Subject: A pair of legs for active, heavy wearers

Hello,

Our clinic fits people who have lost the left leg above the knee and the right leg below it. We need a matched pair of modular leg prostheses: a microprocessor knee on the left, and a shock-absorbing vacuum pump on the right. We expect 200 pairs a year, each fitted to one person.

Wearers weigh up to 150 kg. Each step puts 1.2 times that weight on the heel or on the ball of the foot. The structure must be fit for ISO 10328. For the reference wearer, both knee centres stand 505 mm above the floor in size 44 shoes, within 5 mm. The left thigh ends 146 mm above its knee centre, and the right shin 145 mm below.

The left knee must bend to at least 120 degrees, follow a swing of 350 degrees a second, and hold 200 Nm when the wearer stumbles with it bent by 60 degrees. It should run five days on a charge, and wearers charge it themselves at home. They shower and swim in it, so it must be sealed to IP68. The calf may be 110 mm wide at most, to go under trousers.

The right socket must be held on by vacuum that walking keeps up. That leg should give by at least 7 mm under load, and twist at least 8 degrees each way.

Everything must work from -5 to 50 °C. The pair may weigh up to 10.5 kg, with liners and shoes.

Our fitters work with standard modular parts: pyramid joints with four M8 set screws, 34 mm tube, the M36 x 1.5 socket connector, and the four-hole face with M6 on a 36 mm square. They need 6 degrees of tilt at each pyramid.

Regards,
The fitting workshop

---

## What a step does to each leg

A 150 kg wearer puts 1.2 × 9.81 × 150 = 1,766 N on the foot. At push-off this acts at the ball, 140 mm ahead of the leg's axis, and gives 1,766 × 0.14 = 247 Nm. Both legs must carry this moment from foot to socket. A stumble adds the second case: 200 Nm at the left knee, bent by 60 degrees.

## Holding a bent knee on very little power

| Choice | Options | Decision |
|---|---|---|
| Resistance | Geared motor; friction brake; oil damper | Oil. A motor needs current to hold. A brake with one pair of faces on a 40 mm radius needs 200 / 0.04 / 0.3 = 16.7 kN of squeeze. Oil needs power only to turn valves. |
| Damper | Rotary vane; cylinder | Cylinder. At 180 bar a 41 mm wide vane needs a radius of about 25 mm, which would fit, but its square-cornered seals must hold that pressure. A piston takes stock rings. |
| Right leg | Electric pump and separate shock absorber; one unit worked by the step | One unit. It needs no second battery, and height is short. |
| Charging | Plug; coil | Coil. A socket is one more way in for water. |

## A crank that is strongest in a stumble

The damper's rod acts on a 26 mm crank behind the knee axis. Its lever is 14.5 mm with the knee straight, 26 mm at 60 degrees and 3.2 mm at the 135 degree stop. The bore is 25 mm (491 mm²) and the relief valve opens at 180 bar, so the rod gives 8.8 kN and the knee 230 Nm at 60 degrees. The price is weak braking near full bend: about 28 Nm.

The damper body is hard-anodised 7075, built for 200 bar. Near its lower end the barrel's outer wall is 3 mm, where the hoop stress is 20 × (15.5² + 12.5²) / (15.5² − 12.5²) = 94 MPa. A spring-loaded reservoir takes the rod's volume. Its reserve of 5.5 mm × 254 mm² = 1.4 ml covers cold oil and seepage.

At 350 degrees a second the piston moves at 6.1 × 26 = 159 mm/s and shifts 78 ml/s. The 5.5 mm galleries carry this at 3.3 m/s, but the 3 mm bore of an open valve at 78 / 7.07 = 11 m/s, so the swing test must measure its drag.

Two rotary valves, one for bending and one for straightening, each turn through 90 degrees. Reservoir pressure pushes a core onto its collar with about 4.5 N, which costs some 2.4 mNm; seal friction comes on top. The 10 mm gearmotors give 20 mNm rated and 50 mNm peak. A full quarter turn takes 90 / 1,100 = 82 ms, so the controller must act early.

## Carrying push-off past the knee

With the knee straight, the head's nose lands on a polyurethane pad about 17.5 mm ahead of the axis. The pad takes 247 / 0.0175 = 14.1 kN, or about 40 MPa on its face. Its creep must be measured before release; if it sets, it needs a larger face. The axle holds the head down against it with 14.1 − 1.8 = 12.3 kN, or 6.2 kN for each needle bearing. The supplier must confirm that rating.

One cast frame holds the bearings, damper pin, electronics and tube. The tube sits in a slit neck under a clamp collar, so the fitter can set height and toe-out without glue. A thin neck in the tube's lower receiver, 29 mm outside and 24 mm inside, carries strain gauges. Push-off bends it at 247,000 / 1,271 = 194 MPa, which gives a clear signal. The 1 mm roots about double this, to some 390 MPa, against a yield stress of about 650 MPa for 420 steel at 28 HRC. Fatigue there has still to be worked out and tested.

## A pump between shin and ankle

The shaft runs in two bushes 46.5 mm apart. Push-off loads each with 247 / 0.0465 = 5.3 kN, or 21 MPa on the smaller one. A 16 mm polyurethane rod carries the wearer. An 18 mm one, at 225 N/mm, would give only 5.7 mm in a normal step. This one has about 225 × (16 / 18)² = 178 N/mm, and is squeezed by 2.2 mm, or 390 N, at rest. At 1,766 N, leaving out friction in the bushes, the shaft sinks 1,766 / 178 − 2.2 = 7.7 mm of its 8 mm, and pushes 766 mm² × 7.7 mm = 5.9 ml of air out through a check valve. With the load on the heel, 25 mm behind the axis, a friction of 0.05 in the bushes takes about 95 N, and the shaft sinks 7.2 mm. At push-off it takes about 530 N, and the shaft sinks 4.7 mm. As it returns, it draws air from the socket. Bronze sliders between elastomer pads resist twist, and a solid stop ends it at 10 degrees.

The shaft's lower end clamps a plain pyramid spigot, where the right toe-out is set.

## Sockets and feet

Every socket has its own shape. Laminating would give a thinner, lighter wall, but is slow handwork. At the thigh we vacuum form PETG over a model of the limb, 6 mm thick, and accept the extra mass. At the shin, 4 mm of PETG would see up to 27 MPa round the fixing, over half its yield stress at every step. So we laminate that socket from carbon fibre and epoxy, also 4 mm thick, which bears several times as much, and accept the handwork. Glass cloth on both faces and resin in the drilled holes keep the carbon off the aluminium. Aluminium spacers pass through the plastic, so that screw preload runs from metal to metal.

The feet are bought glass-epoxy leaves of the 150 kg class. The 12 mm upper leaf sees 1,766 × 158 / (48 × 12² / 6) = 242 MPa beside its slot.

## Pieces, materials and processes

| Pieces | Material | Process, and what it asks |
|---|---|---|
| Thigh socket | PETG | Vacuum formed; an open shape, trimmed at the brim |
| Shin socket | Carbon fibre and epoxy | Laminated by hand over a model of the limb; trimmed at the brim, then drilled |
| Attachment block | ABS | Turned, pocket milled |
| Frame | A356-T6 | Sand cast round one core; 2 degrees of draft, stock on machined faces |
| Knee head, damper body | 7075-T6 | Milled; flats where cross drillings start |
| Pump cap, base and shaft | 7075-T6 | Turned, then milled |
| Foot connectors | 7075-T6 | Turned and bored, then milled |
| Sensor tube | 7075-T6 | Drawn tube, engraved |
| Pyramids, receivers, anchor, tube clamp | Stainless 420 | Turned, milled or drilled, tempered to 28 HRC; rounded roots |
| Axle | 100Cr6 | Turned, hardened, ground |
| Piston rod, valve cores | Stainless 420 | Turned, hardened, ground |
| Gland, piston, sleeves, sliders | Phosphor bronze | Turned |
| Protector and foot shells | TPU | Moulded; even walls |
| Anchor, knee, pivot and sensor caps, flexion stop, charging pad | PA12 | Printed from powder; no tools at 200 a year |
| Electronics case, lid | 6061-T6, acetal | Milled; corners to suit the cutter |

Bought parts include bearings, bushes, seals, oil valves, gearmotors, cell, coil, leaves, liners, sleeve and shoes.

## Leads in the wet

The main board and cell lie in a milled case under a plug lid with an O-ring. Jacketed leads to the motors, angle sensor, coil and tube are potted where they enter. The tube's lead has a plug pair, so the tube can come out. The right leg has only one hose, from socket to pump.

## Assembly and service

1. Build the damper with its valves and motors, close and fill it, and join it to the head.
2. Fit bearings, pad and stop in the frame. Lower the damper in leaning, swing it upright, pin it, and push the axle through.
3. Fit case, cell, boards and charging pad, then tube, caps, lid and protector.
4. Build the feet and the pump.
5. Bolt anchor and pump to the sockets, join the pyramids, and align.

The motors slide out of their cans, and the damper pin comes out behind two screw caps.

## Check against the brief

| Target | Verdict |
|---|---|
| 200 pairs a year | Processes suit it; not costed |
| 150 kg, ISO 10328 | To be tested, once the weak spots below are cured |
| Knee centres 505 ± 5 mm | Met: left 505; right about 507 on both feet, 503 with all the weight on it, and no less than 501, its unloaded 509 less the 8 mm stroke |
| Limb ends at 146 and 145 mm | Met: 145.7 and 145.5 mm from the knee centres to the liners' inner faces |
| Bend 120 degrees | Met: 135 |
| 200 Nm at 60 degrees | Met by calculation: 230 |
| 350 degrees a second | To be tested |
| Five days | To be tested: 3.7 V × 1.5 Ah / 120 h allows 46 mW on average. The sensors alone take 37 mA × 3.3 V = 122 mW while awake, so the power budget comes first. Charging at home takes 5.55 Wh / 1.5 W = 3.7 h plus losses, through the coil |
| IP68 | To be tested |
| Calf 110 mm | Met: 99 |
| Give 7 mm under load | Missed at push-off by calculation: 4.7 mm. On the heel, to be tested: 7.7 mm at 1,766 N without friction. 7 mm needs 178 × 9.2 = 1,638 N, which leaves 128 N for the bushes: enough on the heel by calculation, but not at push-off. That needs a softer rod, of (1,766 − 530) / 9.2 = 134 N/mm at most, and a longer stroke to keep the heel off the stop; both must be settled together with the knee's height. A trial must show that the leg gives 7 mm against the bushes' friction and in the cold, where the rod is stiffer. The shaft meets its stop at about 1,810 N, just above a normal step |
| Twist 8 degrees | Met: 10 degrees, reached at 45 Nm |
| Vacuum from walking | Level to be tested |
| -5 to 50 °C | To be tested |
| 10.5 kg | To be weighed: estimated at about 9.3 kg with the steel fittings and thick sockets, before the frame is thickened |
| Modular fittings, 6 degrees of tilt | Met: 7 degrees at each pyramid |

Weak spots that must be cured:
- **Frame:** the ears are estimated at 120 MPa at each push-off, which leaves sand-cast A356-T6 little or no margin in fatigue. If one breaks, the wearer falls, so they must be thicker; how much has to be worked out, and it may widen the knee. They go on the test rig first. The model below still lacks this, the thicker neck, and the pump's softer rod and longer stroke, and can't be released without them.
- **Tube neck:** a small spot at its shoulder should set slightly at the first push-off. For the heaviest wearers the fitting instructions call for a tube that fills the neck, as the modelled one does. The casting must be thickened there until nothing sets and it has a margin in fatigue, which may call for a larger clamp collar and a wider protector round it.
- **Sockets:** both sockets' fatigue life needs a test.

design.py (build123d, millimetres) builds the pieces and their assembly, and ends with product, the parts list, where each made piece names the folder of its shop programs. Its other words: bodies: what moves as one, the first standing still; joins: how the copies of a body hold; joints: a tree, each at 0 in the pose drawn; after: joints that move first; holds_by: the pair that keeps a setting, or hand, or load; lifted: off the floor for this move; stops: copies that meet at the end of a range; loops: pins that close a linkage; springs: their two ends; cables: drawn only; order: each copy with the way it comes from, and how far; show: about six seconds of the product at work; stands: false if it is held, hung or bolted down; mounted: what a wall, door or bench holds; flexes: a piece that bends as the hinge; bends: pressed aside as the other moves; in_place: wound, tied or threaded where it sits; yearly: how many are made in a year; spec: the ratings, loads, sizes and flows of such a product; turn: leaves its place by turning; drives: what moves each axis; tools: tool points with their payload; harnesses: wires and cables with their ends, holds and runs, cut to length. Part 1 of 4:

FILE: design.py
"""A pair of modular leg prostheses: on the left a hydraulic microprocessor knee, on the right a shock-absorbing vacuum pump."""
import math
from bisect import bisect
from functools import cache
from itertools import accumulate
from typing import NamedTuple

from build123d import *


knee_height, ankle_height = 505, 197
flexion, stop_flexion = 100, 135
adduction, left_toe_out = 6, 7  # as the fitter sets them: the thigh socket leans outward on its pyramid, and the tube is turned in its clamp
wearer_kg = 150
push_off = round(1.2 * 9.81 * wearer_kg)  # newtons on heel or ball at each step
right_ankle, right_heading, right_lean, right_toe_out = (-210, -216, 204), 7, 33, 7

# Threads: ISO 261 pitches, ISO 273 clearance holes
pitches = {2: 0.4, 2.5: 0.45, 3: 0.5, 4: 0.7, 5: 0.8, 6: 1, 8: 1.25, 10: 1.5}
clearances = {2: 2.4, 2.5: 2.9, 3: 3.4, 4: 4.5, 5: 5.5, 6: 6.6, 8: 9, 10: 11}
counterbores = {4: 7.5, 5: 9}

# Modular pyramid joint, from the centre of its dome
dome_r, rim_z, pyramid_seat, pyramid_root, pyramid_top = 24, 18, 10, 22.5, 33
pyramid_neck, pyramid_root_w, flank, pyramid_floor, pyramid_root_r, key_hole = 19, 12, 14, 21.5, 2, 6.6
foot_spigot_d, foot_spigot_l, pump_spigot_d, pump_spigot_l, spigot_root_r, spigot_press = 22, 24, 26, 31, 1.5, 0.05
receiver_d, receiver_bore, receiver_depth, set_screw_z, alignment_tilt = 40, 26, 16.5, 28, 7

# Thigh socket, from the centre of the knee pyramid's dome. Rows: z, x from, x to, y from, y to, fullness behind and in front, y of the widest line
socket_end, socket_floor_r, glue_gap, liner_wall, seal_grip = 105, 8, 0.3, 2.7, 0.6
thigh_wall, shin_wall = 6, 4
thigh_rows = [(socket_end, -38, 36, -37, 37, 2, 2, 0), (114, -59, 48, -47, 52, 2.05, 2, 4), (126, -77, 58, -56, 67, 2.15, 2, 9), (143, -92, 67, -64, 84, 2.3, 2, 19),
              (163, -101, 72.5, -70.5, 100, 2.3, 2, 25), (195, -106, 77, -77, 108, 2.22, 2, 24), (260, -110, 81, -87, 112, 2.22, 2, 24), (345, -115, 86, -100, 117, 2.22, 2.05, 24)]
thigh_brim = [(-125, 286), (-60, 290), (0, 308), (60, 328), (110, 332)]  # x, z
air_valve_at, air_valve_way, air_valve_hole, air_valve_seat_d = (-58.5, -46, 150), (-3, -4, -2), 22, 48
connector_thread, connector_bore, hub_d, hub_z = (36, 1.5), 29, 41, 78  # M36 x 1.5 threaded connector
anchor_d, anchor_t, anchor_root_r, anchor_screw_r, anchor_plate_t, anchor_plate_rim, anchor_plate_pocket = 68, 5, 1.5, 25.5, 12, 1, (38, 9)
spacer_d, seal_pad_t = 11, 2
anchor_cap_profile = [(43, 64), (49, 67, 3), (49, 69), (76, 91, 25), (72, socket_end, 50)]  # diameter, z, radius of the arc that ends there
pinch_y, lug_w, slit_w, pinch_seat = 23.5, 18, 2, 7

# Protector, from the knee axis. Rows: z, front, half of the front panel, x and y of the side crease, half width, its y, back
cover_rows = [(-245, -24, 7, 16, -18.5, 25, 3, 31), (-225, -27.5, 9, 20, -20, 29, 4, 35), (-190, -34, 12, 27, -22, 37.5, 6, 45), (-150, -41, 16, 35, -24, 46, 8, 55),
              (-115, -45, 18, 38, -26, 49.5, 9, 58), (-85, -47, 20, 36, -31, 47, 8, 54), (-55, -48, 22, 32, -38, 40.5, 4, 42), (-20, -46.5, 23, 31, -39, 39.5, 0, 34),
              (0, -44.5, 23, 31, -37, 39.5, 0, 31), (12, -41, 23, 30.5, -34, 39.5, 0, 28), (20, -35, 23, 30, -29, 38.5, 0, 23), (26, -26, 22, 28, -21, 35, 0, 16)]
cover_wall, cheek_rise, opening_w, groove_x = 2.2, 2.5, 48, 24.5
groove_line = [(21.5, -64), (23.7, -35), (groove_x, 17)]  # x, z
flank_line = [(-16, -240), (-19, -185), (-15, -155), (-13, -125), (-17, -95)]  # y, z
cheek_outline = [(-60, 24), (-60, -55), (-28, -55), (12, -42), (50, -20), (50, 24)]  # y, z
cheek_line = [(-33, -46), (0, -38), (7, -15), (6, 10)]  # y, z
calf_opening = [(70, -20), (34, -28), (31, -60), (38, -108), (46, -130), (54, -143), (70, -143)]  # y, z
cover_screws, cover_peg, cover_peg_d, cover_peg_l = [(-39, -41), (34, -209)], (-31.5, -172), 4, 8  # y, z; a peg holds the front seam shut between the screws

# Frame. Rows: z, y from, y to, x from, x to, fullness twice, parting
frame_rows = [(-243, -22.3, 22.3, -22.3, 22.3, 2, 2, 0), (-216, -24, 26.5, -25.5, 25.5, 2, 2, 0), (-192, -24, 36, -28, 28, 2.4, 2.4, 0), (-165, -24, 45, -31.5, 31.5, 3, 3, 0),
              (-138, -25, 51, -34, 34, 3.2, 3.2, 0), (-100, -28, 52, -34.5, 34.5, 3.5, 3.5, 0), (-60, -32, 46, -33, 33, 3.8, 3.8, 0), (-30, -35, 38, -30.5, 30.5, 4, 4, 0),
              (24, -33, 34, -29, 29, 4, 4, 0)]
frame_walls = {-165: 3.8, -138: 3.8, -100: 4.5, -60: 5, -30: 4.8, 24: 3.5}  # z: wall
frame_end, neck_top, neck_core, neck_print, cast_draft, cast_stock = -240, -185, 30, 20, 2, 2
neck_d, neck_shoulder, neck_shoulder_r, neck_slit_w, neck_eye_z, neck_eye_d = 40, -211, 10, 3, -206, 10  # the slit ends in an eye
frame_opening = [(-45, -14), (-27, -14), (-19, 19), (10, 19), (19, 8), (19, -12), (25, -55), (32, -105), (36, -120), (44, -133), (64, -133), (64, 36), (-45, 36)]  # y, z
window_outline, window_w = [(-45, -47), (-45, -166), (-8, -166), (-8, -47)], 45
ear_inside, ear_outside, ear_boss_d, ear_lead_in, ear_lead_angle = 21, 31, 30, 1.5, 30
bearing_d, bearing_w, axle_d = 16, 10, 12  # HN 1210
bearing_seat, press = bearing_d - 0.05, 0.03
bridge_back, bridge_front, bridge_top, bridge_bottom, bridge_screw_z = -10.5, -35, -24, -38, -32.5
bridge_rib_back, bridge_rib_bottom = -15.5, -46  # the rib under the bridge ends in front of the damper's swing
extension_pad, extension_pad_r, extension_pad_t, extension_pad_root = (-20, 20, -24, -13), 5.2, 2.5, 0.5  # x from, x to, y from, y to
stop_screw_x, stop_seat, stop_depth, stop_web, stop_h = 14, 2, 6, 3.5, 13
pivot_y, pivot_z, pivot_d, pivot_boss_d, pivot_inside, pivot_outside = 3, -160, 10, 18, 13, 34
pier_inside = 18.5  # a pier under each pivot boss takes the damper's thrust down to the neck, beside the tube
pivot_l, pivot_seat, pin_cap_thread, pin_cap_depth, pin_cap_d, pin_cap_t = 55, pivot_d + 0.03, (12, 1), 6.5, 16, 2
pad_at, pad_tilt, pad_r, pad_end_r, pad_screw, pad_t, pad_lead, pad_seat_t = (0, 41.5, -169), 16, 18, 5, 22, 7.5, -9, 4.5
coil_d, coil_t, pad_skin, pad_dish, pad_dimple = 30, 2, 1.7, (26, 0.5), (3, 0.7)
cap_r, cap_tail, cap_tail_r, cap_h, cap_wall, cap_screw, cap_gasket_t, cap_gap, cap_collar_d, cap_lead_z = 16.5, 28, 6.5, 4.85, 1.5, 12, 1.5, 0.95, 4.9, 1.45
cap_rings, cap_ring_w, cap_ring_depth = (5, 8), 1.2, 0.4
angle_screw, angle_board_t, angle_plug = 11.5, 0.8, 18.6

# Knee head, as it stands in extension
head_w, head_front, head_nose, head_nose_l, head_hub_r, head_brow, head_brow_r = 41.2, -22.5, -23, 10, 16, 22, 17
knee_cap_r, knee_cap_w, knee_cap_top, knee_cap_corner, peg_x = 34.5, 39.5, 20, 14, 9
pyramid_ahead, pyramid_rise, knee_seat = 6, 18, 14.5  # the load line passes in front of the axis, and the receiver stands over the rod's eye
crank, crank_angle, crank_pin_d, crank_pin_l, crank_bush_l, crank_lug_r, fork_w, fork_floor = 26, 38, 8, 32, 10, 8.5, 12.4, 7.5
spigot_d, spigot_l, spigot_dimple, axle_flat, washer_t, axle_gland, face_gland = 22, 24.5, (6.1, 2.5, 14), 5.4, 1.15, (14.5, 2), (23.2, 0.85)

# Damper, from its lower pin
bore_d, rod_d, rod_l, piston_t, eye_d, eye_w, backup_t = 25, 10, 80, 10, 16, 12, 1.2
damper_bar, relief_bar = 200, 180  # the relief valve yields at 230 Nm with the knee bent 60 degrees, and at 195 Nm with it bent 90
damper_top, damper_floor, barrel_r, tongue_w, tongue_r = 118, 32, 16.5, 24, 9
well_d, well_floor, well_w, well_bottom = 20, 22, 26, 18
block_bottom, block_top, block_w, block_back, port_flat_x, plug_floor = 36, 85, 51, 29, 13, 22
valve_x, valve_y, oil_d, valve_way_d, valve_port = 17.5, 17, 2.5, 3.2, 51
# At 400 degrees a second a chamber draws 100 ml/s; check valve and galleries take 1.5 bar of the reservoir's 2.2 to 3.3 bar absolute
gallery_x, gallery_y, gallery_z, common_y, gallery_d, low_port, high_port, port_d, relief_z = 18.5, 2, 78, 18, 5.5, 43.5, 102, 5, 66
rib_r, rib_top, plug_l, valve_plug_d, plug_d, check_plug_d = 7, 108, 3, 4, 6, 9
check_d, check_l, check_y, check_press, relief_valve_d, relief_valve_l = 8, 8, 6, 0.02, 5.5, 7.3
snap_wire, snap_arc, snap_groove_d, snap_groove_w, snap_y = 0.8, 315, 8.8, 0.9, check_y + check_l + 0.3  # snap ring DIN 7993 B 8
sleeve_d, core_d, sleeve_bottom, sleeve_top, can_d, valve_stop = 9, 5, 44, 58, 12, 3
can_ring_z, can_screw_z, can_screw_l, can_dimple = 37.3, 40.2, 8, (3.1, 1.5)
motor_d, motor_l, motor_shaft_d, motor_flat, motor_face, valve_travel, bung_l = 10, 30, 2.5, 0.8, 33, 90, 3
tank_y, tank_d, tank_r, tank_bottom, tank_top, tank_thread = 25, 18, 11.8, 28, 73, (20, 1)
tank_floor, seal_lead_angle, tank_play = 19, 30, 0.2  # the acetal piston keeps 0.14 of its play at 60 C
tank_reserve = 5.5  # oil over the reservoir's piston at 20 C with the knee straight: it lasts from -10 to 60 C, and for 0.7 ml of seepage
gland_thread, gland_d, gland_bottom, gland_ring_z, gland_backup_t, rod_seal_z, spanner_pcd = (28, 1), 26, 103.6, 105.9, 1, 112, 23
wiper_d, wiper_t, wiper_z, wiper_lip_d = 14, 3, 116.5, 12

# Electronics case, from the top of its back
case_at, case_tilt, case_w, case_l, case_h, case_wall, case_floor = (0, -23, -49), 6, 43, 94, 19, 2, 1.5
case_ends, room_r, lid_t, lid_plug, lid_cord = (2.5, 6), 9, 1.5, 3.5, 1.5
case_tab, case_lug, tab_w, tab_z, tab_t, side_boss = (6, 20), (26.5, -79), 22, 7.5, 2.5, 3
board_w, board_l, board_t, board_y, board_z = 38, 62, 1, -45, 10.4
board_holes = [(x, y) for x in (-16, 16) for y in (-19, 27.5)]
lid_holes = [(x, y) for x in (-18.4, 18.4) for y in (-3.1, 3.1 - case_l)]
cell_size, cell_y, lead_z, lead_hole = (25, 70, 8), -49, 12.8, 3
plug_x = {"J3": -13.6, "J6": -5, "J5": 3, "J4": 13.6}
side_plug = (10, 19)
CELL_PINS, BUS_PINS, COIL_PINS = ["VBAT", "VBAT", "NTC", "GND", "GND"], ["+3VS", "GND", "SDA", "SCL"], ["COIL1", "COIL2"]

# Tube and its clamp: 34 mm modular tube
tube_d, tube_wall, tube_start, tube_l, scale_pitch, scale_start = 34, 2.35, 20.5, 104, 5, 10
clamp_d, clamp_end, clamp_top, clamp_screws = 44, -241, neck_shoulder - neck_shoulder_r, (-236, -226)
clamp_screw_y, clamp_screw_d, clamp_seat, clamp_lug_w = 22.5, 4, 9.5, 21
gauge_neck, gauge_bore, gauge_z, gauge_pad_y, tube_board_d, tube_board_z = (29, 18, 27), 24, 23, 7.5, 25.6, 40  # the neck's diameter, from, to
tube_seat_d, tube_seat_z, tube_spigot_top, tube_plug_l, tube_plug_rim, drain_d, tube_ring_t = 31, 29, 58, 6, 1, 2.5, 3

# Pump, from the underside of its housing
double_l, pump_z, pump_d, pump_seam, shaft_d, pump_screw_pcd, pump_screw_hole = 36, 77, 55, 17, 40, 47.5, 3.2
pump_stroke, pump_twist, pump_bore, skirt_d, base_top, stop_t, bumper_t = 8, 10, 40, 52.5, 29.5, 1.5, 1.5
pump_roof, flange_z, flange_top, flange_w, flange_r, boss_d, boss_top = 48, 48.5, 64, 58, 16, 33, 73.5
waist_d, stem_d, stem_top, shoulder_z, spring_rod_d, spring_rod_z, spring_rod_top = 33, 25, 62, 20.5, 16, 6, 70.8
waist_root_r, stem_root_r, relief_d, relief_r, adjuster_t = 2, 1.5, 28.4, 1, 7
shaft_screws, shaft_screw_y, shaft_screw_d, shaft_slit_end, shaft_slit_hole = (-28, -19), 15.5, 4, -10.5, 4
stud_d, stud_l, stud_z, stud_tip, slider_w, slider_t, slider_h, slider_shank_d, twist_stop_r = 5, 12, 16, 24.5, 10, 4.5, 8, 6, 2.2
pocket_r, pocket_angle, pocket_end_r, pocket_floor, torsion_pad_w = 25.2, 29, 2.6, 11.5, 4.5
pad_studs, stop_stud = (90, 270), 0  # degrees round the shaft
scraper_d, scraper_t, shaft_bush_d, shaft_bush_l, stem_bush_d, stem_bush_l = 43, 2.5, 42, 8, 28, 10
air_port_x, air_port_z, air_flat, air_flat_z = 6, 44.9, 25, 41
spring_rod_preload = 2.2
four_hole, block_t, plate_t, plate_rim = 36, 10, 6, 2  # four-hole face, M6 on a 36 square
plate_z = flange_top + block_t + shin_wall

# Shin socket and what lies on it, from the right ankle. Rows: x from, x to, y and z of the front, y and z of the back, fullness
shin_end = [(-55, 55, -55, 160, 55, 160, 2), (-60, 60, -60, 180, 60, 180, 2)]
# The centre lines of shin and thigh cross 312 above the ankle: the left leg's 308
shin_rows = [(-61.3, 61.3, -61.3, 200, 61.3, 200, 2), (-65, 63, -63, 243, 63, 240, 2.1), (-67, 65, -65, 285, 65, 266, 2.15), (-69.5, 67, -61.5, 325, 70, 277, 2.2),
             (-75, 73, -44, 359, 78, 286, 2.2), (-81, 78, -14, 394, 92, 300, 2.1), (-83, 80, 26, 437, 118, 325, 2), (-84, 79, 59, 472, 144, 351, 2)]
# The socket, in level rows as for the thigh; its end is round, to bed in the attachment block
shin_floor = pump_z + flange_top + block_t
shin_socket_rows = [*((z, -r, r, -r, r, 2, 2, 0) for z, r in ((shin_floor, 39), (160, 46.5), (177, 55), (200, 60.8))),
                    (242, -65, 63, -63, 63.2, 2.1, 2.1, 0), (280, -67.2, 65.2, -65, 66, 2.2, 2.12, 1), (320, -70, 67.5, -67.2, 70, 2.2, 2.12, 2)]
block_rim, block_end = 187, pump_z + flange_z
block_outside = [(72, block_end), (80, 130, 8), (121, block_rim, 170)]  # diameter, z, radius of the arc that ends there
block_bed = [(118, block_rim), (94, 160, -70), (79.5, shin_floor, -60)]
shin_brim = [(-80, 281), (-58, 285), (-32, 298), (-8, 305), (26, 282), (55, 263), (85, 256)]  # y, z
sleeve_hem, sleeve_t, sheath_t, sheath_top, hose_port_z, hose_port_y = 185, 2.8, 0.8, 250, 169, 56

# Foot, from the floor under the ankle
sole_w, sole_z, sole_t, sole_heel, sole_ball, sole_roll_r, heel_rise, toe_rise, heel_l, toe_l = 50, 30.5, 7, 25, -140, 100, 8, 8, 15, 38
leaf_y, leaf_t, leaf_top, leaf_r, leaf_slope, leaf_ramp, leaf_flat, leaf_w, leaf_top_w = 15, 12, 186, 80, 12, 30, 42, 50, 36
connector_bottom, connector_slope, connector_brow, flute_x, flute_r, flute_lift, flute_start = 137, 16, 184, 16, 10, 2.5, 7
ankle_bolts, ankle_bolt_d, toe_bolt_x, toe_bolt_y, backing_w, backing_t = (146, 174), 10, 14, -120, 32, 3
leaf_split_w, leaf_split_z = 2, 112
cushion_t, foot_flex, heel_lock_y, heel_lock_z = 20, 8, 47, 41.2  # the toe gives 29 mm under the push-off load
# Rows: forward, x from, x to, z from, z to, fullness above and below, height of the widest line
shell_rows = [(-68, -31, 31, 27, 108, 3, 8, 46), (-25, -35, 37, 27, 118, 3, 8, 46), (25, -36, 44, 27, 119, 2.8, 8, 44), (70, -37, 50, 27, 108, 2.6, 8, 42),
              (125, -42, 52.5, 27, 77.5, 2.5, 8, 40), (160, -40, 50, 27, 60.5, 2.6, 6, 39), (220, -31, 40, 29, 53, 2.6, 5, 39)]
shell_wall, shell_top, sock_t = 2.5, 98, 1
shell_ribs = [(0, 55.7, 20, shell_wall, 41), (0, -193.4, 20, shell_wall, 60), (-26.9, -105, shell_wall, 90, 38), (26.9, -105, shell_wall, 90, 38)]  # x, y, width, length, top
cuff_rows = [(70, -29, 29, -34, 40, 3, 3, 3), (95, -29.5, 29.5, -26, 39, 3, 3, 8), (112, -31, 31, -16, 36, 3.5, 3, 14), (128, -30, 30, -6, 31, 4, 3, 18)]
upper_rows = [(-72, -42, 40, 16, 122, 3.2, 8, 42), (-20, -44, 44, 16, 136, 3.4, 8, 42), (30, -47, 52, 16, 135, 5.2, 8, 40), (64, -47, 54.5, 16, 114.5, 4.8, 8, 39),
              (102, -45, 56, 16, 97.5, 3.5, 8, 38), (130, -46, 56.5, 17, 83, 2.9, 8, 38), (224, -44.5, 54.5, 23, 70, 2.6, 7, 39)]
midsole_rows = [(-77, -48, 45, 0, 46, 5, 6, 14), (-10, -49, 48, 0, 44, 6, 6, 16), (30, -49, 54, 0, 42, 7, 3.2, 25), (68, -48.5, 56.5, 0, 40, 7, 1.9, 33),
                (102, -47, 58, 0, 39, 7, 3, 28), (132, -49.5, 58.5, 0, 40, 7, 3.8, 27), (225.5, -47, 56, 3, 42, 7, 3.2, 35)]
toe_spring = [(120, 0), (185, 12.5), (228, 33)]  # forward, z
footbed_z, upper_wall, shoe_ends, sole_ends = 26.8, 3.5, (38, 64), (42, 66)
collar_line = [(-33, 150), (-32, 116), (5, 100), (40, 104), (90, 114), (90, 150)]  # y, z
tongue_at, tongue_lean, tongue_round = (-1, -38, 118), 21, 18
tongue_rows = [(-14, -33, 33, -13, 3, 2.5, 2, 0), (5, -35, 35, -12, 3, 2.5, 2, 0), (45, -37, 37, -9, 3.5, 2.5, 2, 0)]  # level rows as for the thigh socket
eyelets = [(41, 44), (64, 41), (83, 36), (102, 33), (121, 29), (140, 24)]  # forward, half of the span
lace_w, lace_t, lace_lifts, lace_loop, toe_loop = 4.6, 2.6, (2, 4.9), (10, 11, 8), 152  # where two runs cross, one lies over the other
# Piping along mudguard, side panel and eyestay, from the heel to the middle of the toe. Points: forward, degrees from the top
shoe_seams = [[(-35, 66), (20, 70), (66, 71), (101, 75), (137, 76), (171, 65), (191, 52), (204, 29), (207, 0)],
              [(-35, 53), (25, 56), (75, 50), (106, 52), (130, 55), (155, 53), (180, 42), (195, 22), (199, 0)],
              [(20, 39), (63, 40), (100, 42), (127, 44), (149, 39), (160, 19), (162, 0)]]
toe_seam, seam_centre, piping_w, lace_strip, lace_strip_w = (165, 181, 196), (5, 36), 1.8, (85, 112, 139), 18
toe_bumper = [(-18, 33), (25, 33), (16, 48), (-9, 48)]  # x, z
air_windows = [(8, 17, 64, 9, -44, 44), (143, 19, 28, 7, -44.5, 53.5)]  # forward, z, length, height, x of both floors
flex_notch = (168, 3, 17)  # forward, width, top


def sin(angle):
    return math.sin(math.radians(angle))


def cos(angle):
    return math.cos(math.radians(angle))


def tan(angle):
    return math.tan(math.radians(angle))


SIDES = (-1, 1)
ON = (Align.CENTER, Align.CENTER, Align.MIN)
UNDER = (Align.CENTER, Align.CENTER, Align.MAX)
CUT = Mode.SUBTRACT
UPWARD = Plane((0, 0, 0), x_dir=(0, 0, 1), z_dir=(0, 1, 0))
FORWARD = Plane((0, 0, 0), x_dir=(0, -1, 0), z_dir=(0, 0, 1))
PARTED = Plane((0, 0, 0), x_dir=(0, 0, 1), z_dir=(-1, 0, 0))


# Sculpted bodies

def section(x, y0, y1, z0, z1, above, below, mid, slope=0):
    """A closed outline across X. Fullness 2 is an ellipse, 6 nearly square; both halves lean in from mid by slope."""
    y, half, edges = (y0 + y1) / 2, (y1 - y0) / 2, []
    for high, power in ((z1 - mid, above), (z0 - mid, below)):
        lean = slope * abs(high)
        turns = [k * math.pi / 400 for k in range(401)]
        rise = [math.sin(t) ** (2 / power) if 0 < k < 400 else 0 for k, t in enumerate(turns)]
        fine = [(x, y + (half - lean * r) * math.copysign(abs(math.cos(t)) ** (2 / power), math.cos(t)), mid + high * r) for t, r in zip(turns, rise)]
        run = [0, *accumulate(map(math.dist, fine, fine[1:]))]
        spots = [(bisect(run, s := run[-1] * k / 14) - 1, s) for k in range(1, 14)]
        points = [fine[0], *(between(fine[i], fine[i + 1], (s - run[i]) / (run[i + 1] - run[i])) for i, s in spots), fine[-1]]
        ways = [Vector(0, -lean, way * high).normalized() * (run[-1] / 14) for way in (1, -1)]
        edges.append(Edge.make_spline([Vector(p) for p in points], ways, parameters=list(range(15)), scale=False))
    return Wire(edges)


def between(a, b, share):
    return tuple(u + (v - u) * share for u, v in zip(a, b))


def even(rows, count=24):
    """Rows at even steps, on curves that pass through the given ones and never overshoot them."""
    steps = [math.dist(a[:5], b[:5]) for a, b in zip(rows, rows[1:])]
    rates = [[(v - u) / h for u, v in zip(a, b)] for a, b, h in zip(rows, rows[1:], steps)]
    slopes = [rates[0], *([2 * p * q / (p + q) if p * q > 0 else 0 for p, q in zip(a, b)] for a, b in zip(rates, rates[1:])), rates[-1]]
    starts, out = [0, *accumulate(steps)], []
    for s in (i * starts[-1] / (count - 1) for i in range(count)):
        k = min(bisect(starts, s), len(steps)) - 1
        t, h = (s - starts[k]) / steps[k], steps[k]
        out.append(tuple((1 + 2 * t) * (1 - t) ** 2 * a + t * (1 - t) ** 2 * h * p + t * t * (3 - 2 * t) * b + t * t * (t - 1) * h * q
                         for a, b, p, q in zip(rows[k], rows[k + 1], slopes[k], slopes[k + 1])))
    return out


def inset(rows, wall):
    """The rows of the room inside a wall."""
    near = [(rows[max(k - 1, 0)], rows[min(k + 1, len(rows) - 1)]) for k in range(len(rows))]
    return [(r[0], *(r[i] + wall * math.hypot(1, (b[i] - a[i]) / (b[0] - a[0])) * (1 if i % 2 else -1) for i in range(1, 5)), *r[5:]) for r, (a, b) in zip(rows, near)]


def dome(row, tip, depth):
    """Rows that close an end at tip, over depth."""
    _, y0, y1, z0, z1, above, below, mid = row
    y = (y0 + y1) / 2
    return [(tip + depth * (1 - math.sqrt(1 - f * f)), y + (y0 - y) * f, y + (y1 - y) * f, mid + (z0 - mid) * f ** 0.4, mid + (z1 - mid) * f ** 0.7, above, below, mid)
            for f in (0.15, 0.3, 0.45, 0.6, 0.75, 0.87, 0.95, 1)]


def body(rows, at=UPWARD, draft=0, count=24):
    return Solid.make_loft([at * section(*row, tan(draft)) for row in even(rows, count)])


def foot_body(rows, wall=0, heel=32, toe=34):
    """A foot's or shoe's shape, round at both ends, or the room inside its wall."""
    first, *middle, last = inset(rows, wall)
    return body([*dome(first, first[0] + wall, heel - wall), *middle, *dome(last, last[0] - wall, wall - toe)[::-1]], FORWARD, count=36)


def deeper(rows, depth):
    """The rows of a cup that lies depth inside the given one, floor and all."""
    rows, out = even(rows), []
    for k, (z, *sides) in enumerate(rows):
        a, b = rows[max(k - 1, 0)], rows[min(k + 1, len(rows) - 1)]
        slopes = [(b[i] - a[i]) / (b[0] - a[0]) for i in range(1, 5)]
        lift = depth * (math.sin(math.atan(sum(map(abs, slopes)) / 4)) if k else 1)
        out.append((z + lift, *(v + s * lift + depth * math.hypot(1, s) * (-1) ** i for i, (v, s) in enumerate(zip(sides, slopes))), *sides[4:]))
    return out


def cup(rows, depth=0, floor=None):
    """What lies deeper than depth under a socket's outer face, and over floor."""
    with BuildPart() as form:
        add(Solid.make_loft([UPWARD * section(*row) for row in deeper(rows, depth)]))
        if floor:
            split(bisect_by=Plane.XY.offset(floor))
        else:
            fillet(form.edges().group_by(Axis.Z)[0], socket_floor_r - depth)
    return form.part


def shin_body(end, depth, top_depth=None):
    """A layer of the right leg round the bent knee, depth under the socket's outer face."""
    rows = list(end)
    for k, (x0, x1, *line, full) in enumerate(shin_rows):
        d = top_depth if top_depth is not None and k >= len(shin_rows) - 2 else depth
        front, back = line[:2], line[2:]
        share = d / math.dist(front, back)
        rows.append((x0 + d, x1 - d, *between(front, back, share), *between(back, front, share), full))
    wires = []
    for x0, x1, fy, fz, by, bz, full in even(rows, 22):
        ring = [[0.5 + math.copysign(abs(v) ** (2 / full), v) / 2 for v in (sin(a), cos(a))] for a in range(0, 360, 15)]
        points = [Vector(x0 + (x1 - x0) * u, *between((fy, fz), (by, bz), v)) for u, v in ring]
        wires.append(Wire([Edge.make_spline(points, periodic=True, parameters=list(range(len(points) + 1)))]))
    return Solid.make_loft(wires)


def shin_end_rows(depth):
    return [(x0 + depth, x1 - depth, fy + depth, fz, by - depth, bz, full) for x0, x1, fy, fz, by, bz, full in shin_end]


def cover_body(rows, grow=0, ridge=(0, 0)):
    """The protector's shape: a crowned front panel, a facet at each side of it, and the round calf."""
    wires = []
    for z, front, panel, crease_x, crease_y, half, widest, back in even(rows, 26):
        front, panel, crease_x, crease_y, half, back = front - grow, panel + 0.4 * grow, crease_x + 0.85 * grow, crease_y - 0.55 * grow, half + grow, back + grow
        edge, crease = Vector(panel, front + panel / 14, z), Vector(crease_x, crease_y, z)
        crown = (edge + crease) / 2 + (crease - edge).cross(Vector(0, 0, 1)) * 0.05
        side = [crease, Vector(crease_x + 0.72 * (half - crease_x), (crease_y + widest) / 2, z),
                *(Vector(half * cos(a) ** 0.82, widest + (back - widest) * sin(a) ** 0.82, z) for a in (0, 20, 45, 70))]
        other = [Vector(-p.X, p.Y, z) for p in (*side[::-1], crown, edge)]
        wires.append(Wire([Edge.make_three_point_arc(other[-1], (0, front, z), edge), Edge.make_three_point_arc(edge, crown, crease),
                           Edge.make_spline([*side, Vector(0, back, z) + ridge, *other[:-2]], parameters=list(range(13))), Edge.make_three_point_arc(*other[-3:])]))
    return Solid.make_loft(wires)


# Sketches and features

def belt(*circles):
    """The outline of a belt round circles (x, y, radius), given anticlockwise; a negative radius is a hollow."""
    spans = []
    for (x0, y0, r0), (x1, y1, r1) in zip(circles, circles[1:] + circles[:1]):
        angle = math.atan2(y1 - y0, x1 - x0) - math.acos((r0 - r1) / math.hypot(x1 - x0, y1 - y0))
        out = Vector(math.cos(angle), math.sin(angle))
        spans.append((Vector(x0, y0) + out * r0, Vector(x1, y1) + out * r1))
    with BuildSketch() as sketch:
        with BuildLine():
            for (start, end), (following, _) in zip(spans, spans[1:] + spans[:1]):
                Line(start, end)
                TangentArc(end, following, tangent=end - start)
        make_face()
    return sketch.sketch


def outline(points, radius=0):
    with BuildSketch() as sketch:
        area = sum(a[0] * b[1] - b[0] * a[1] for a, b in zip(points, [*points[1:], points[0]]))
        Polygon(*(points if area > 0 else points[::-1]), align=None)
        if radius:
            fillet(sketch.vertices(), radius)
    return sketch.sketch


def rectangle(x0, x1, y0, y1, radius=0):
    return outline([(x0, y0), (x1, y0), (x1, y1), (x0, y1)], radius)


def notch(x, centre, rim, width):
    """A round-bottomed notch for a lead."""
    return belt((x, centre, width / 2), (x, rim, width / 2))


def above(curve, top=600):
    """All that lies over a trim line."""
    with BuildSketch() as sketch:
        with BuildLine():
            Spline(*curve)
            Polyline(curve[-1], (250, curve[-1][1]), (250, top), (-250, top), (-250, curve[0][1]), curve[0])
        make_face()
    return sketch.sketch


def prism(sketch, plane, start, end, mode=Mode.ADD, taper=0):
    """Extrudes a sketch from start to end along the plane's normal."""
    return extrude(plane.offset(start) * sketch, abs(end - start), dir=plane.z_dir * math.copysign(1, end - start), taper=taper, mode=mode)


def facing(at, way):
    """A place whose Z points along way."""
    return Plane(at, z_dir=way).location


def boss(at, way, d, length):
    with Locations(facing(at, way)):
        Cylinder(d / 2, length, align=ON)


def drilled(at, way, d, depth, sink=0):
    """A flat-bottomed hole from at along way, countersunk to the diameter sink."""
    with Locations(facing(at, way)):
        Cylinder(d / 2, depth, align=ON, mode=CUT)
        if sink:
            Cone(sink / 2, d / 2, (sink - d) / 2, align=ON, mode=CUT)


def twist_drilled(at, way, d, depth):
    """A hole that ends in the drill's point."""
    revolve(facing(at, way) * half_section([(d, 0), (d, depth), (0, depth + d / 2 / tan(59))]), Axis(at, way), mode=CUT)


class Tapped(NamedTuple):
    """A tapped hole from its mouth; the tap drill goes two pitches deeper than the thread."""
    at: tuple
    way: tuple
    d: float
    depth: float

    @property
    def core(self):
        return round(self.d - pitches[self.d], 2), self.depth + 2 * pitches[self.d]

    @property
    def thread(self):
        return {"male": False, "d": self.d, "pitch": pitches[self.d], "from": tuple(self.at), "to": tuple(Vector(self.at) + Vector(self.way) * self.depth)}


def tapped(holes):
    for hole in holes:
        drilled(hole.at, hole.way, *hole.core)
        drilled(*hole)


class Thread(NamedTuple):
    """A thread along Z, from where it starts."""
    male: bool
    d: float
    pitch: float
    start: float
    end: float
    at: tuple = (0, 0)

    @property
    def thread(self):
        return {"male": self.male, "d": self.d, "pitch": self.pitch, "from": (*self.at, self.start), "to": (*self.at, self.end)}


class Round(NamedTuple):
    """A turned shape about Z. Points are (diameter, z), or (diameter, z, radius of the arc that ends there); bores run from their mouths; grooves are (root diameter, z, width),
    round-bottomed reliefs (root diameter, z, radius)."""
    outside: list
    bores: list = ()
    grooves: list = ()
    recesses: list = ()
    threads: list = ()
    reliefs: list = ()


def shaft(z, *steps, edge=0.4):
    """Outside points from z upward through steps (diameter, z of its end), with every outer corner chamfered."""
    points, sizes = [], [0, *(step[0] for step in steps), 0]
    for (d, end, *own), before, after in zip(steps, sizes, sizes[2:]):
        low, high = (min(own[0] if own else edge, (d - other) / 2) for other in (before, after))
        points += [(d - 2 * low, z), (d, z + low)] if low > 0 else [(d, z)]
        points += [(d, end - high), (d - 2 * high, end)] if high > 0 else [(d, end)]
        z = end
    return distinct(points)


def rooted(points, *corners):
    """Outside points with the inside corners (diameter, z, radius) rounded."""
    points = list(points)
    for d, z, radius in corners:
        k = points.index((d, z))
        points[k:k + 1] = [(d, z - radius), (d + 2 * radius, z, -radius)] if points[k - 1][0] == d else [(d + 2 * radius, z), (d, z + radius, -radius)]
    return points


def bore(z, *steps, edge=0.4):
    """Points of a bore from its mouth at z through steps (diameter, z of its end), each with a lead-in."""
    points, before, way = [], math.inf, math.copysign(1, steps[-1][1] - z)
    for d, end, *own in steps:
        lead = min(own[0] if own else edge, (before - d) / 2)
        points += [(d + 2 * lead, z), (d, z + way * lead), (d, end)]
        z, before = end, d
    return distinct(points)


def through(d, top, bottom, edge=0.3):
    """A plain bore with a lead-in at both ends."""
    return [bore(top, (d, bottom), edge=edge), mouth(d, bottom, math.copysign(edge, top - bottom))]


def mouth(d, z, depth):
    return [(d + 2 * abs(depth), z), (d, z + depth)]


def distinct(points):
    return [p for p, before in zip(points, [None, *points]) if before is None or math.dist(p[:2], before[:2]) > 1e-6]


def half_section(points):
    with BuildSketch(Plane.XZ) as sketch:
        with BuildLine():
            loop = distinct([(0, points[0][1]), *points, (0, points[-1][1]), (0, points[0][1])])
            for a, b in zip(loop, loop[1:]):
                ends = (a[0] / 2, a[1]), (b[0] / 2, b[1])
                RadiusArc(*ends, -b[2]) if len(b) > 2 else Line(*ends)
        make_face()
    return sketch.sketch


def turned(shape):
    """Revolves a Round, and cuts its bores and grooves."""
    revolve(half_section(shape.outside), Axis.Z)
    for points in shape.bores:
        revolve(half_section(points), Axis.Z, mode=CUT)
    for d, z, width in shape.grooves:
        revolve(Plane.XZ * rectangle(d / 2, d, z - width / 2, z + width / 2), Axis.Z, mode=CUT)
    for d, z, radius in shape.reliefs:
        revolve(Plane.XZ * belt((d / 2 + radius, z, radius), (d, z, radius)), Axis.Z, mode=CUT)
    for d, z, width in shape.recesses:
        drilled((0, 0, z - width / 2), (0, 0, 1), d, width)


def plain(shape):
    with BuildPart() as piece:
        turned(shape)
    return piece.part


def flat(sketch, thickness):
    with BuildPart() as piece:
        prism(sketch, Plane.XY, 0, thickness)
    return piece.part


def mirrored(part):
    with BuildPart() as piece:
        add(part)
        mirror(about=Plane.YZ, mode=Mode.REPLACE)
    return piece.part


# The damper's linkage

def crank_pin(bend):
    """y and z of the rod's pin, from the knee axis."""
    return crank * sin(crank_angle + bend), crank * cos(crank_angle + bend)


def damper_length(bend):
    return math.dist(crank_pin(bend), (pivot_y, pivot_z))


def damper_lean(bend):
    y, z = crank_pin(bend)
    return math.degrees(math.atan2(pivot_y - y, z - pivot_z))


# The damper's lever is 15 mm with the knee straight, 26 at 60 degrees, 22 at 90 and 3 at the stop; its dead centre would come at 141
shortest_damper = damper_length(stop_flexion)
piston_z = damper_length(flexion) - rod_l - piston_t
oil_ratio = (rod_d / tank_d) ** 2
tank_piston_t, tank_seat, tank_seat_d = 9, 3, 14.5
tank_piston_z = tank_top - tank_reserve - tank_piston_t - (damper_length(0) - damper_length(flexion)) * oil_ratio
extension_spring = {"wire": 1.4, "outer": 19, "active_coils": 9.5, "free_length": 85, "fitted_length": round(piston_z - well_floor, 2)}
tank_spring = {"wire": 1.5, "outer": 14, "active_coils": 11, "free_length": 57, "fitted_length": round(tank_piston_z + tank_seat - tank_floor, 2)}
PAD = Pos(pad_at) * Rot(-90 - pad_tilt, 0, 0) * Rot(0, 0, 180)
CASE = Pos(case_at) * Rot(90 + case_tilt, 0, 0)
AIR_VALVE = facing(air_valve_at, air_valve_way)


# Sockets and what is worn with them

spacer_hole, distal_pad_top = spacer_d + 0.3, pump_z + plate_z + plate_t + seal_pad_t
hose_port = (0, hose_port_y, hose_port_z), (0, -1, 0), 5.1, 22


def thigh_body(depth, floor=None):
    """What lies deeper than depth under the thigh socket's outer face, which has a flat for the air valve."""
    with BuildPart() as form:
        add(cup(thigh_rows, depth, floor))
        prism(rectangle(-60, 60, -60, 60), Plane(AIR_VALVE), -depth, 20, CUT)
    return form.part


def make_thigh_socket():
    """Suction socket, vacuum formed over a model of the wearer's limb."""
    with BuildPart() as piece:
        add(skin(thigh_body(0), thigh_body(thigh_wall), slab(above(thigh_brim), Plane.XZ)))
        with Locations(AIR_VALVE):
            Cylinder(air_valve_hole / 2, 3 * thigh_wall, mode=CUT)
        for tap in anchor_taps:
            drilled(tap.at, (0, 0, 1), spacer_hole, thigh_wall + 1)
    return piece.part


def skin(outside, inside, trim):
    """A thin layer between two bodies, cut off at a trim."""
    with BuildPart() as piece:
        add(outside)
        add(trim, mode=CUT)
        add(inside, mode=CUT)
    return piece.part


def slab(sketch, plane):
    with BuildPart() as block:
        prism(sketch, plane, -200, 200)
    return block.part


def make_thigh_liner():
    depth, floor = thigh_wall - seal_grip, anchor_plate_top + seal_pad_t
    return skin(thigh_body(depth, floor), thigh_body(depth + liner_wall, floor + liner_wall), slab(above([(x, z + 4) for x, z in thigh_brim]), Plane.XZ))


def make_shin_socket():
    """Vacuum socket with a four-hole end, laminated over a model of the wearer's limb."""
    with BuildPart() as piece:
        add(skin(cup(shin_socket_rows), cup(shin_socket_rows, shin_wall), slab(above(shin_brim), Plane.YZ)))
        for x, y in four_holes:
            drilled((x, y, shin_floor), (0, 0, 1), spacer_hole, shin_wall + 1)
        drilled(*hose_port)
    return piece.part


attachment_round = Round(block_outside, [[*block_bed, (boss_d + 0.6, shin_floor), (boss_d + 0.6, block_end)]])
hose_seat = (0, hose_port_y + 5, hose_port_z), (0, -1, 0), 10.5, 5


def make_attachment_block():
    """It beds the shin socket's round end on the pump's flange, and is bolted between them. Its rim lies under the sleeve."""
    with BuildPart() as piece:
        turned(attachment_round)
        prism(flange_outline(0.2), Plane.XY, block_end, pump_z + flange_top, CUT)
        for x, y in four_holes:
            drilled((x, y, shin_floor), (0, 0, -1), spacer_hole, block_t)
        for hole in (hose_seat, hose_port):
            drilled(*hole)
    return piece.part


def shin_layer(depth, top_depth):
    """What lies deeper than depth under the shin socket's inner face and its pad, and goes on round the knee."""
    end = [(x0, x1, y0, z, y1, z, full) for z, x0, x1, y0, y1, full, *_ in deeper(shin_socket_rows, shin_wall + depth)[:6]]
    with BuildPart() as form:
        add(shin_body(end, shin_wall + depth, top_depth))
        split(bisect_by=Plane.XY.offset(distal_pad_top + depth))
    return form.part


def thigh_trim(back):
    """All that lies beyond a cut across the right thigh, back from the last row."""
    front, rear = (between(shin_rows[-1][k:k + 2], shin_rows[-2][k:k + 2], back) for k in (2, 4))
    return slab(outline([between(front, rear, -0.6), between(front, rear, 1.8), (350, 400), (150, 650)]), Plane.YZ)


def shin_liner_form():
    return shin_layer(sheath_t + 0.1, 0), shin_layer(sheath_t + liner_wall, liner_wall), thigh_trim(0.1)


def make_shin_liner():
    return skin(*shin_liner_form())


def make_wick_sheath():
    outside, inside = (cup(shin_socket_rows, shin_wall + depth, distal_pad_top + depth) for depth in (0.05, sheath_t))
    return skin(outside, inside, slab(rectangle(-200, 300, sheath_top, 600), Plane.YZ))


def sleeve_form():
    """The sleeve is smaller than socket and liner, and seals on both."""
    with BuildPart() as outside:
        add(shin_body(shin_end_rows(seal_grip - sleeve_t), seal_grip - sleeve_t))
        prism(rectangle(-100, 100, 100, sleeve_hem), Plane.YZ, -150, 150, CUT)
    return outside.part, shin_body(shin_end_rows(seal_grip), seal_grip), thigh_trim(0.4)


def make_sleeve():
    return skin(*sleeve_form())


# Protector

def pad_outline(grow=0):
    return belt((0, -pad_screw, pad_end_r + grow), (0, 0, pad_r + grow), (0, pad_screw, pad_end_r + grow), (0, 0, pad_r + grow))


def cap_outline(grow=0):
    return belt((0, 0, cap_r + grow), (0, -cap_tail, cap_tail_r + grow))


@cache
def protector():
    """Both shells as one."""
    first, *middle, last = cover_rows
    with BuildPart() as cheek_grooves:
        prism(outline([(y + half, z - half) for half, line in ((-0.7, cheek_line), (0.7, cheek_line[::-1])) for y, z in line]), Plane.YZ, -60, 60)
        add(cover_body(cover_rows[5:], cheek_rise - 0.8), mode=CUT)
    with BuildPart() as cheeks:
        add(cover_body(cover_rows[5:], cheek_rise))
        prism(outline(cheek_outline, 6), Plane.YZ, -60, 60, Mode.INTERSECT)
        Box(2 * groove_x + 7, 200, 200, mode=CUT)
        add(cheek_grooves.part, mode=CUT)
    with BuildPart() as grooves:
        for side in SIDES:
            prism(outline([(side * (x + half), z) for half, line in ((-0.8, groove_line), (0.8, groove_line[::-1])) for x, z in line]), Plane.XZ, 20, 60)
        for (x, z), width in ((groove_line[0], 1.6), (groove_line[-1], -1.2)):
            prism(rectangle(-x, x, z, z + width), Plane.XZ, 20, 60)
        prism(outline([(y + half, z) for half, line in ((-0.7, flank_line), (0.7, flank_line[::-1])) for y, z in line]), Plane.YZ, -60, 60)
        add(cover_body([(first[0] - 1, *first[1:]), *middle, last], -0.8), mode=CUT)
    with BuildPart() as posts:
        for y, z in (*cover_screws, cover_peg):
            boss((-60, y, z), (1, 0, 0), 8, 120)
        for side in SIDES:
            boss((side * (pivot_outside + pin_cap_t), pivot_y, pivot_z), (side, 0, 0), pin_cap_d, 30)
            drilled((side * pivot_outside, pivot_y, pivot_z), (side, 0, 0), 12, 30)
        add(cover_body(cover_rows, -cover_wall / 2), mode=Mode.INTERSECT)
    with BuildPart() as piece:
        add(cover_body(cover_rows))
        add(grooves.part, mode=CUT)
        add(cheeks.part)
        add(cover_body([(first[0] - 1, *first[1:]), *middle[:-1], (middle[-1][0] - 1.5, *middle[-1][1:]), (last[0] - cover_wall - 0.5, *last[1:])], -cover_wall), mode=CUT)
        add(posts.part)
        prism(rectangle(-opening_w / 2, opening_w / 2, -23.5, 90, 19), Plane.XY, -40, 40, CUT)
        prism(outline(calf_opening, 5), Plane.YZ, -60, 60, CUT)
        with BuildPart(mode=CUT):
            Sphere(knee_cap_r + 1, rotation=(0, 90, 0))
            Box(opening_w - 4, 80, 80, mode=Mode.INTERSECT)
        cap_face = ear_outside + cap_gap + cap_h
        prism(cap_outline(0.3), Plane.YZ, -cap_face, cap_face, CUT)
        prism(cap_outline(1.4), Plane.YZ, -ear_outside - 0.3, ear_outside + 0.3, CUT)
        drilled((-ear_inside, 0, 0), (1, 0, 0), 65, 2 * ear_inside)
        prism(pad_outline(0.5), Plane(PAD), -2, 20, CUT)
        for y, z in cover_screws:
            drilled((0, y, z), (-1, 0, 0), 2.3, 9)
            drilled((0, y, z), (1, 0, 0), 3.2, 3)
            drilled((2.5, y, z), (1, 0, 0), 6, 50)
        for z in clamp_screws:
            drilled((0, clamp_screw_y, z), (1, 0, 0), 6, 50)
    return piece.part


def inner_side():
    """The room of the inner shell: its seam runs beside the front panel, and down the middle of the calf."""
    seam = [(-panel - 1.5, z) for z, _, panel, *_ in cover_rows[1:6]]
    with BuildPart() as room:
        prism(outline([(-7, -260), *seam, (-groove_x - 2, -45), (-groove_x - 2, 50), (-80, 50), (-80, -260)]), Plane.XZ, 0, 80)
        prism(rectangle(-80, 0, -260, -45), Plane.XZ, -80, 0)
        prism(outline([(-80, 0), (-groove_x - 2, 0), (0, 2), (0, 80), (-80, 80)]), Plane.XY, -45, 50)  # in the top opening its step leans 4 degrees
        for y, z in (*cover_screws, cover_peg):
            boss((0, y, z), (-1, 0, 0), 8.4, 30)
    return room.part


def protector_core(side):
    """All inside the middle of the protector's wall. In the openings, where it meets the cavity that is drawn toward side, it leans 3 degrees."""
    first, *middle, last = cover_rows
    high, low = last[0] - 0.05, last[0] - cover_wall - 0.45
    with BuildPart() as core:
        add(cover_body([(first[0] - 13, *first[1:]), first, *middle[:-1], (middle[-1][0] - 0.7, *middle[-1][1:]), last], -1.5, (-6 * side, 0.7)))
        prism(outline([(side * x, z) for x, z in ((-60, high), (-opening_w / 2, high), (opening_w / 2 + 0.5, low), (60, low), (60, 40), (-60, 40))]), Plane.XZ, -60, 60, CUT)
    return core.part


def make_inner_shell():
    with BuildPart() as piece:
        add(protector())
        add(inner_side(), mode=Mode.INTERSECT)
        add(facing((0, *cover_peg), (1, 0, 0)) * plain(Round(shaft(-1, (cover_peg_d + 0.15, cover_peg_l), edge=0.8))))
    return piece.part


def make_outer_shell():
    with BuildPart() as piece:
        add(protector())
        add(inner_side(), mode=CUT)
        drilled((0, *cover_peg), (1, 0, 0), cover_peg_d, cover_peg_l + 3)
    return piece.part


def make_knee_cap():
    with BuildPart() as piece:
        Sphere(knee_cap_r, rotation=(0, 0, 90))
        prism(rectangle(-knee_cap_w / 2, knee_cap_w / 2, head_nose + 0.5, knee_cap_top, knee_cap_corner), Plane.XZ, -head_front, 40, Mode.INTERSECT)
        for side in SIDES:
            boss((side * peg_x, head_front, 0), (0, 1, 0), 4.8, 4)
    return piece.part


# Foot shells, socks and shoes

@cache
def shell_room(depth=0):
    """What lies deeper than depth inside the shell, round the heel's ledge and the ribs that locate the sole leaf."""
    with BuildPart() as room:
        add(foot_body(shell_rows, shell_wall + depth))
        prism(rectangle(-50, 50, heel_lock_y - depth, 80), Plane.XY, heel_lock_z - depth, heel_lock_z + shell_wall + depth, CUT)
        for x, y, width, length, top in shell_ribs:
            with Locations((x, y, top + depth)):
                Box(width + 2 * depth, length + 2 * depth, top, align=UNDER, mode=CUT)
    return room.part


def foot_shell_form():
    return foot_body(shell_rows), shell_room(), slab(rectangle(-300, 200, shell_top, 200), Plane.YZ)


@cache
def make_left_foot_shell():
    return skin(*foot_shell_form())


def make_right_foot_shell():
    return mirrored(make_left_foot_shell())


@cache
def make_left_sock():
    first, *middle, last = inset(cuff_rows, sock_t)
    with BuildPart() as piece:
        add(shell_room())
        add(body(cuff_rows, count=10))
        add(body([(first[0] - 1, *first[1:]), *middle, (last[0] + 1, *last[1:])], count=10), mode=CUT)
        add(shell_room(sock_t), mode=CUT)
    return piece.part


def instep(forward, across):
    """The point of the shoe's upper that lies across from its middle line."""
    rows = even(upper_rows, 60)
    k = bisect([row[0] for row in rows], forward)
    _, x0, x1, _, top, full, _, mid = between(rows[k - 1], rows[k], (forward - rows[k - 1][0]) / (rows[k][0] - rows[k - 1][0]))
    return Vector((x0 + x1) / 2 + across, -forward, mid + (top - mid) * (1 - abs(2 * across / (x1 - x0)) ** full) ** (1 / full))


def on_instep(forward, across):
    """The plane that touches the upper there, with X across the shoe."""
    sideways, backward = instep(forward, across + 1) - instep(forward, across - 1), instep(forward - 1, across) - instep(forward + 1, across)
    return Plane(instep(forward, across), x_dir=sideways, z_dir=sideways.cross(backward))

def cord(spots, normals, profile):
    steps = zip(spots, normals, (spots[0], *spots), (*spots[1:], spots[-1]))
    return Solid.make_loft([Plane(at, x_dir=normal.cross(after - before), z_dir=after - before) * profile for at, normal, before, after in steps])


def piping(upper, points):
    """A cord that lies half sunk in the upper."""
    rays = (Axis((seam_centre[0] + 120 * sin(a), -forward, seam_centre[1] + 120 * cos(a)), (-sin(a), 0, -cos(a))) for forward, a in even(points, 2 * len(points)))
    spots, normals = zip(*(upper.find_intersection_points(ray)[0] for ray in rays))
    return cord(spots, normals, Wire.make_rect(piping_w, piping_w))


@cache
def make_left_shoe():
    upper = foot_body(upper_rows, 0, *shoe_ends)
    *root, tip = tongue_rows
    with BuildPart() as loop:
        Box(*lace_loop)
        fillet(loop.edges().filter_by(Axis.Y).group_by(Axis.Z)[-1], 3)
    with BuildPart() as piece:
        add(upper)
        prism(outline(collar_line, 8), Plane.YZ, -60, 60, CUT)
        add(Pos(tongue_at) * Rot(-tongue_lean, 0, 0) * body([*root, *dome(tip, tip[0], -tongue_round)[::-1]]))
        for forward, across in ((toe_loop, 0), *((forward, side * half) for forward, half in eyelets for side in SIDES)):
            add(on_instep(forward, across).offset(1.5) * loop.part)
        with BuildSketch(Plane.YZ.offset(instep(lace_strip[1], 0).X)):
            SlotArc(Edge.make_three_point_arc(*((-forward, instep(forward, 0).Z + 2.8) for forward in lace_strip)), 8.6)
        extrude(amount=lace_strip_w / 2, both=True)
        for (y0, half0), (y1, half1) in zip(eyelets, eyelets[1:]):
            for side, lift in zip(SIDES, lace_lifts):
                add(lace((y0 + 4, side * half0), (y1 - 4, -side * half1), lift))
        forward, half = eyelets[-1]
        add(lace((forward + 3, -half), (forward + 3, half), lace_lifts[0], toe_loop - forward - 3))
        for seam in shoe_seams:
            add(piping(upper, [*seam, *((forward, -a) for forward, a in seam[-2::-1])]))
        add(piping(upper, [(forward, 0) for forward in toe_seam]))
        add(foot_body(upper_rows, upper_wall, *shoe_ends), mode=CUT)
        prism(rectangle(-80, 80, -250, 100), Plane.XY, 0, footbed_z, CUT)
    return piece.part


@cache
def make_left_shoe_sole():
    with BuildPart() as bumper:
        add(foot_body(upper_rows, -1.5, *shoe_ends))
        prism(outline(toe_bumper, 2), Plane.XZ, 200, 240, Mode.INTERSECT)
    with BuildPart() as piece:
        add(foot_body(midsole_rows, 0, *sole_ends))
        add(bumper.part)
        with BuildSketch(Plane.YZ):
            with BuildLine():
                rocker = ThreePointArc(*((-forward, z - 0.5) for forward, z in toe_spring))
                Polyline(rocker @ 1, ((rocker @ 1).X, -5), ((rocker @ 0).X, -5), rocker @ 0)
            make_face()
        extrude(amount=80, both=True, mode=CUT)
        for forward, z, length, height, *floors in air_windows:
            for x in floors:
                prism(belt(*((side * (length - height) / 2 - forward, z, height / 2) for side in SIDES)), Plane.YZ, x, 2 * x, CUT)
        forward, width, top = flex_notch
        prism(notch(-forward, top, -width, width), Plane.YZ, -80, 80, CUT)
        with BuildPart(mode=CUT):
            add(foot_body(upper_rows, 0, *shoe_ends))
            prism(rectangle(-80, 80, -250, 100), Plane.XY, 0, footbed_z, CUT)
    return piece.part


def lace(start, end, lift, bow=0):
    """One run of the oval lace, from loop to loop over the instep."""
    spots, normals = [], []
    for share in (k / 10 for k in range(11)):
        (forward, across), arch = between(start, end, share), 4 * share * (1 - share)
        plane = on_instep(forward + bow * arch, across)
        spots.append(plane.origin + plane.z_dir * (lace_lifts[0] + (lift - lace_lifts[0]) * math.sqrt(arch)))
        normals.append(plane.z_dir)
    return cord(spots, normals, Wire.make_ellipse(lace_w / 2, lace_t / 2))



def dome_at(z):
    return 2 * math.sqrt(dome_r ** 2 - z ** 2)


def dome_height(d):
    return math.sqrt(dome_r ** 2 - d ** 2 / 4)


def pyramid_crown(d):
    return [(d, dome_height(d)), (pyramid_neck, dome_height(pyramid_neck), dome_r), (pyramid_neck, pyramid_top - 1.5), (pyramid_neck - 5, pyramid_top)]


def pyramid_outside(d, length):
    """Spigot, flange, dome and crown."""
    points = shaft(pyramid_seat - length, (d, pyramid_seat, 0.8), (receiver_d, rim_z))[:-2]
    return [*rooted(points, (d, pyramid_seat, spigot_root_r)), *pyramid_crown(receiver_d)]


knee_dome_d, spigot_fit, foot_spigot_fit = 35, spigot_d + spigot_press, foot_spigot_d + spigot_press
pyramid_round = Round(pyramid_outside(foot_spigot_fit, foot_spigot_l))
pyramid_tap = Tapped((0, foot_spigot_fit / 2, ankle_bolts[1] - ankle_height + rim_z), (0, -1, 0), ankle_bolt_d, 14)
pump_pyramid_round = Round(pyramid_outside(pump_spigot_d - 0.03, pump_spigot_l), [bore(pyramid_top, (key_hole, pyramid_seat - 4)), bore(pyramid_seat - pump_spigot_l, (18, pyramid_seat - 4))])
knee_pyramid_round = Round([*rooted(shaft(knee_seat - spigot_l, (spigot_fit, knee_seat, 0.6), (knee_dome_d, rim_z))[:-2], (spigot_fit, knee_seat, spigot_root_r)),
                            *pyramid_crown(knee_dome_d)])
spigot_dimple_at = (0, -spigot_d / 2, spigot_dimple[2] - pyramid_rise)


def flank_at(z):
    return pyramid_root_w / 2 + (z - pyramid_root) * tan(flank)


root_z = pyramid_floor + pyramid_root_r
root_x, flank_start = flank_at(root_z) + pyramid_root_r / cos(flank), root_z + pyramid_root_r * sin(flank)


def pyramid_flanks():
    top = pyramid_top + 2 * pyramid_root_r
    flank_cut = outline([(flank_at(pyramid_floor), pyramid_floor), (20, pyramid_floor), (20, top), (flank_at(top), top)], pyramid_root_r)
    for turn in range(0, 360, 90):
        prism(flank_cut, Plane.XZ.rotated((0, 0, turn)), -20, 20, CUT)


def make_pyramid():
    """Pressed into the foot's connector. The upper ankle bolt screws into its spigot, which keeps the flanks square to the foot."""
    with BuildPart() as piece:
        turned(pyramid_round)
        pyramid_flanks()
        tapped([pyramid_tap])
    return piece.part


def make_pump_pyramid():
    """Its plain spigot turns in the pump shaft's clamp, where the fitter sets the toe-out. The adjuster's key passes through it."""
    with BuildPart() as piece:
        turned(pump_pyramid_round)
        pyramid_flanks()
    return piece.part


def make_knee_pyramid():
    """Pressed into the head. A set screw in its dimple keeps the flanks square to the knee."""
    with BuildPart() as piece:
        turned(knee_pyramid_round)
        pyramid_flanks()
        drilled(Vector(spigot_dimple_at) - (0, 1, 0), (0, 1, 0), spigot_dimple[0], spigot_dimple[1] + 1)
    return piece.part


backed_off, slack_turn = 3.25 * 360, 5
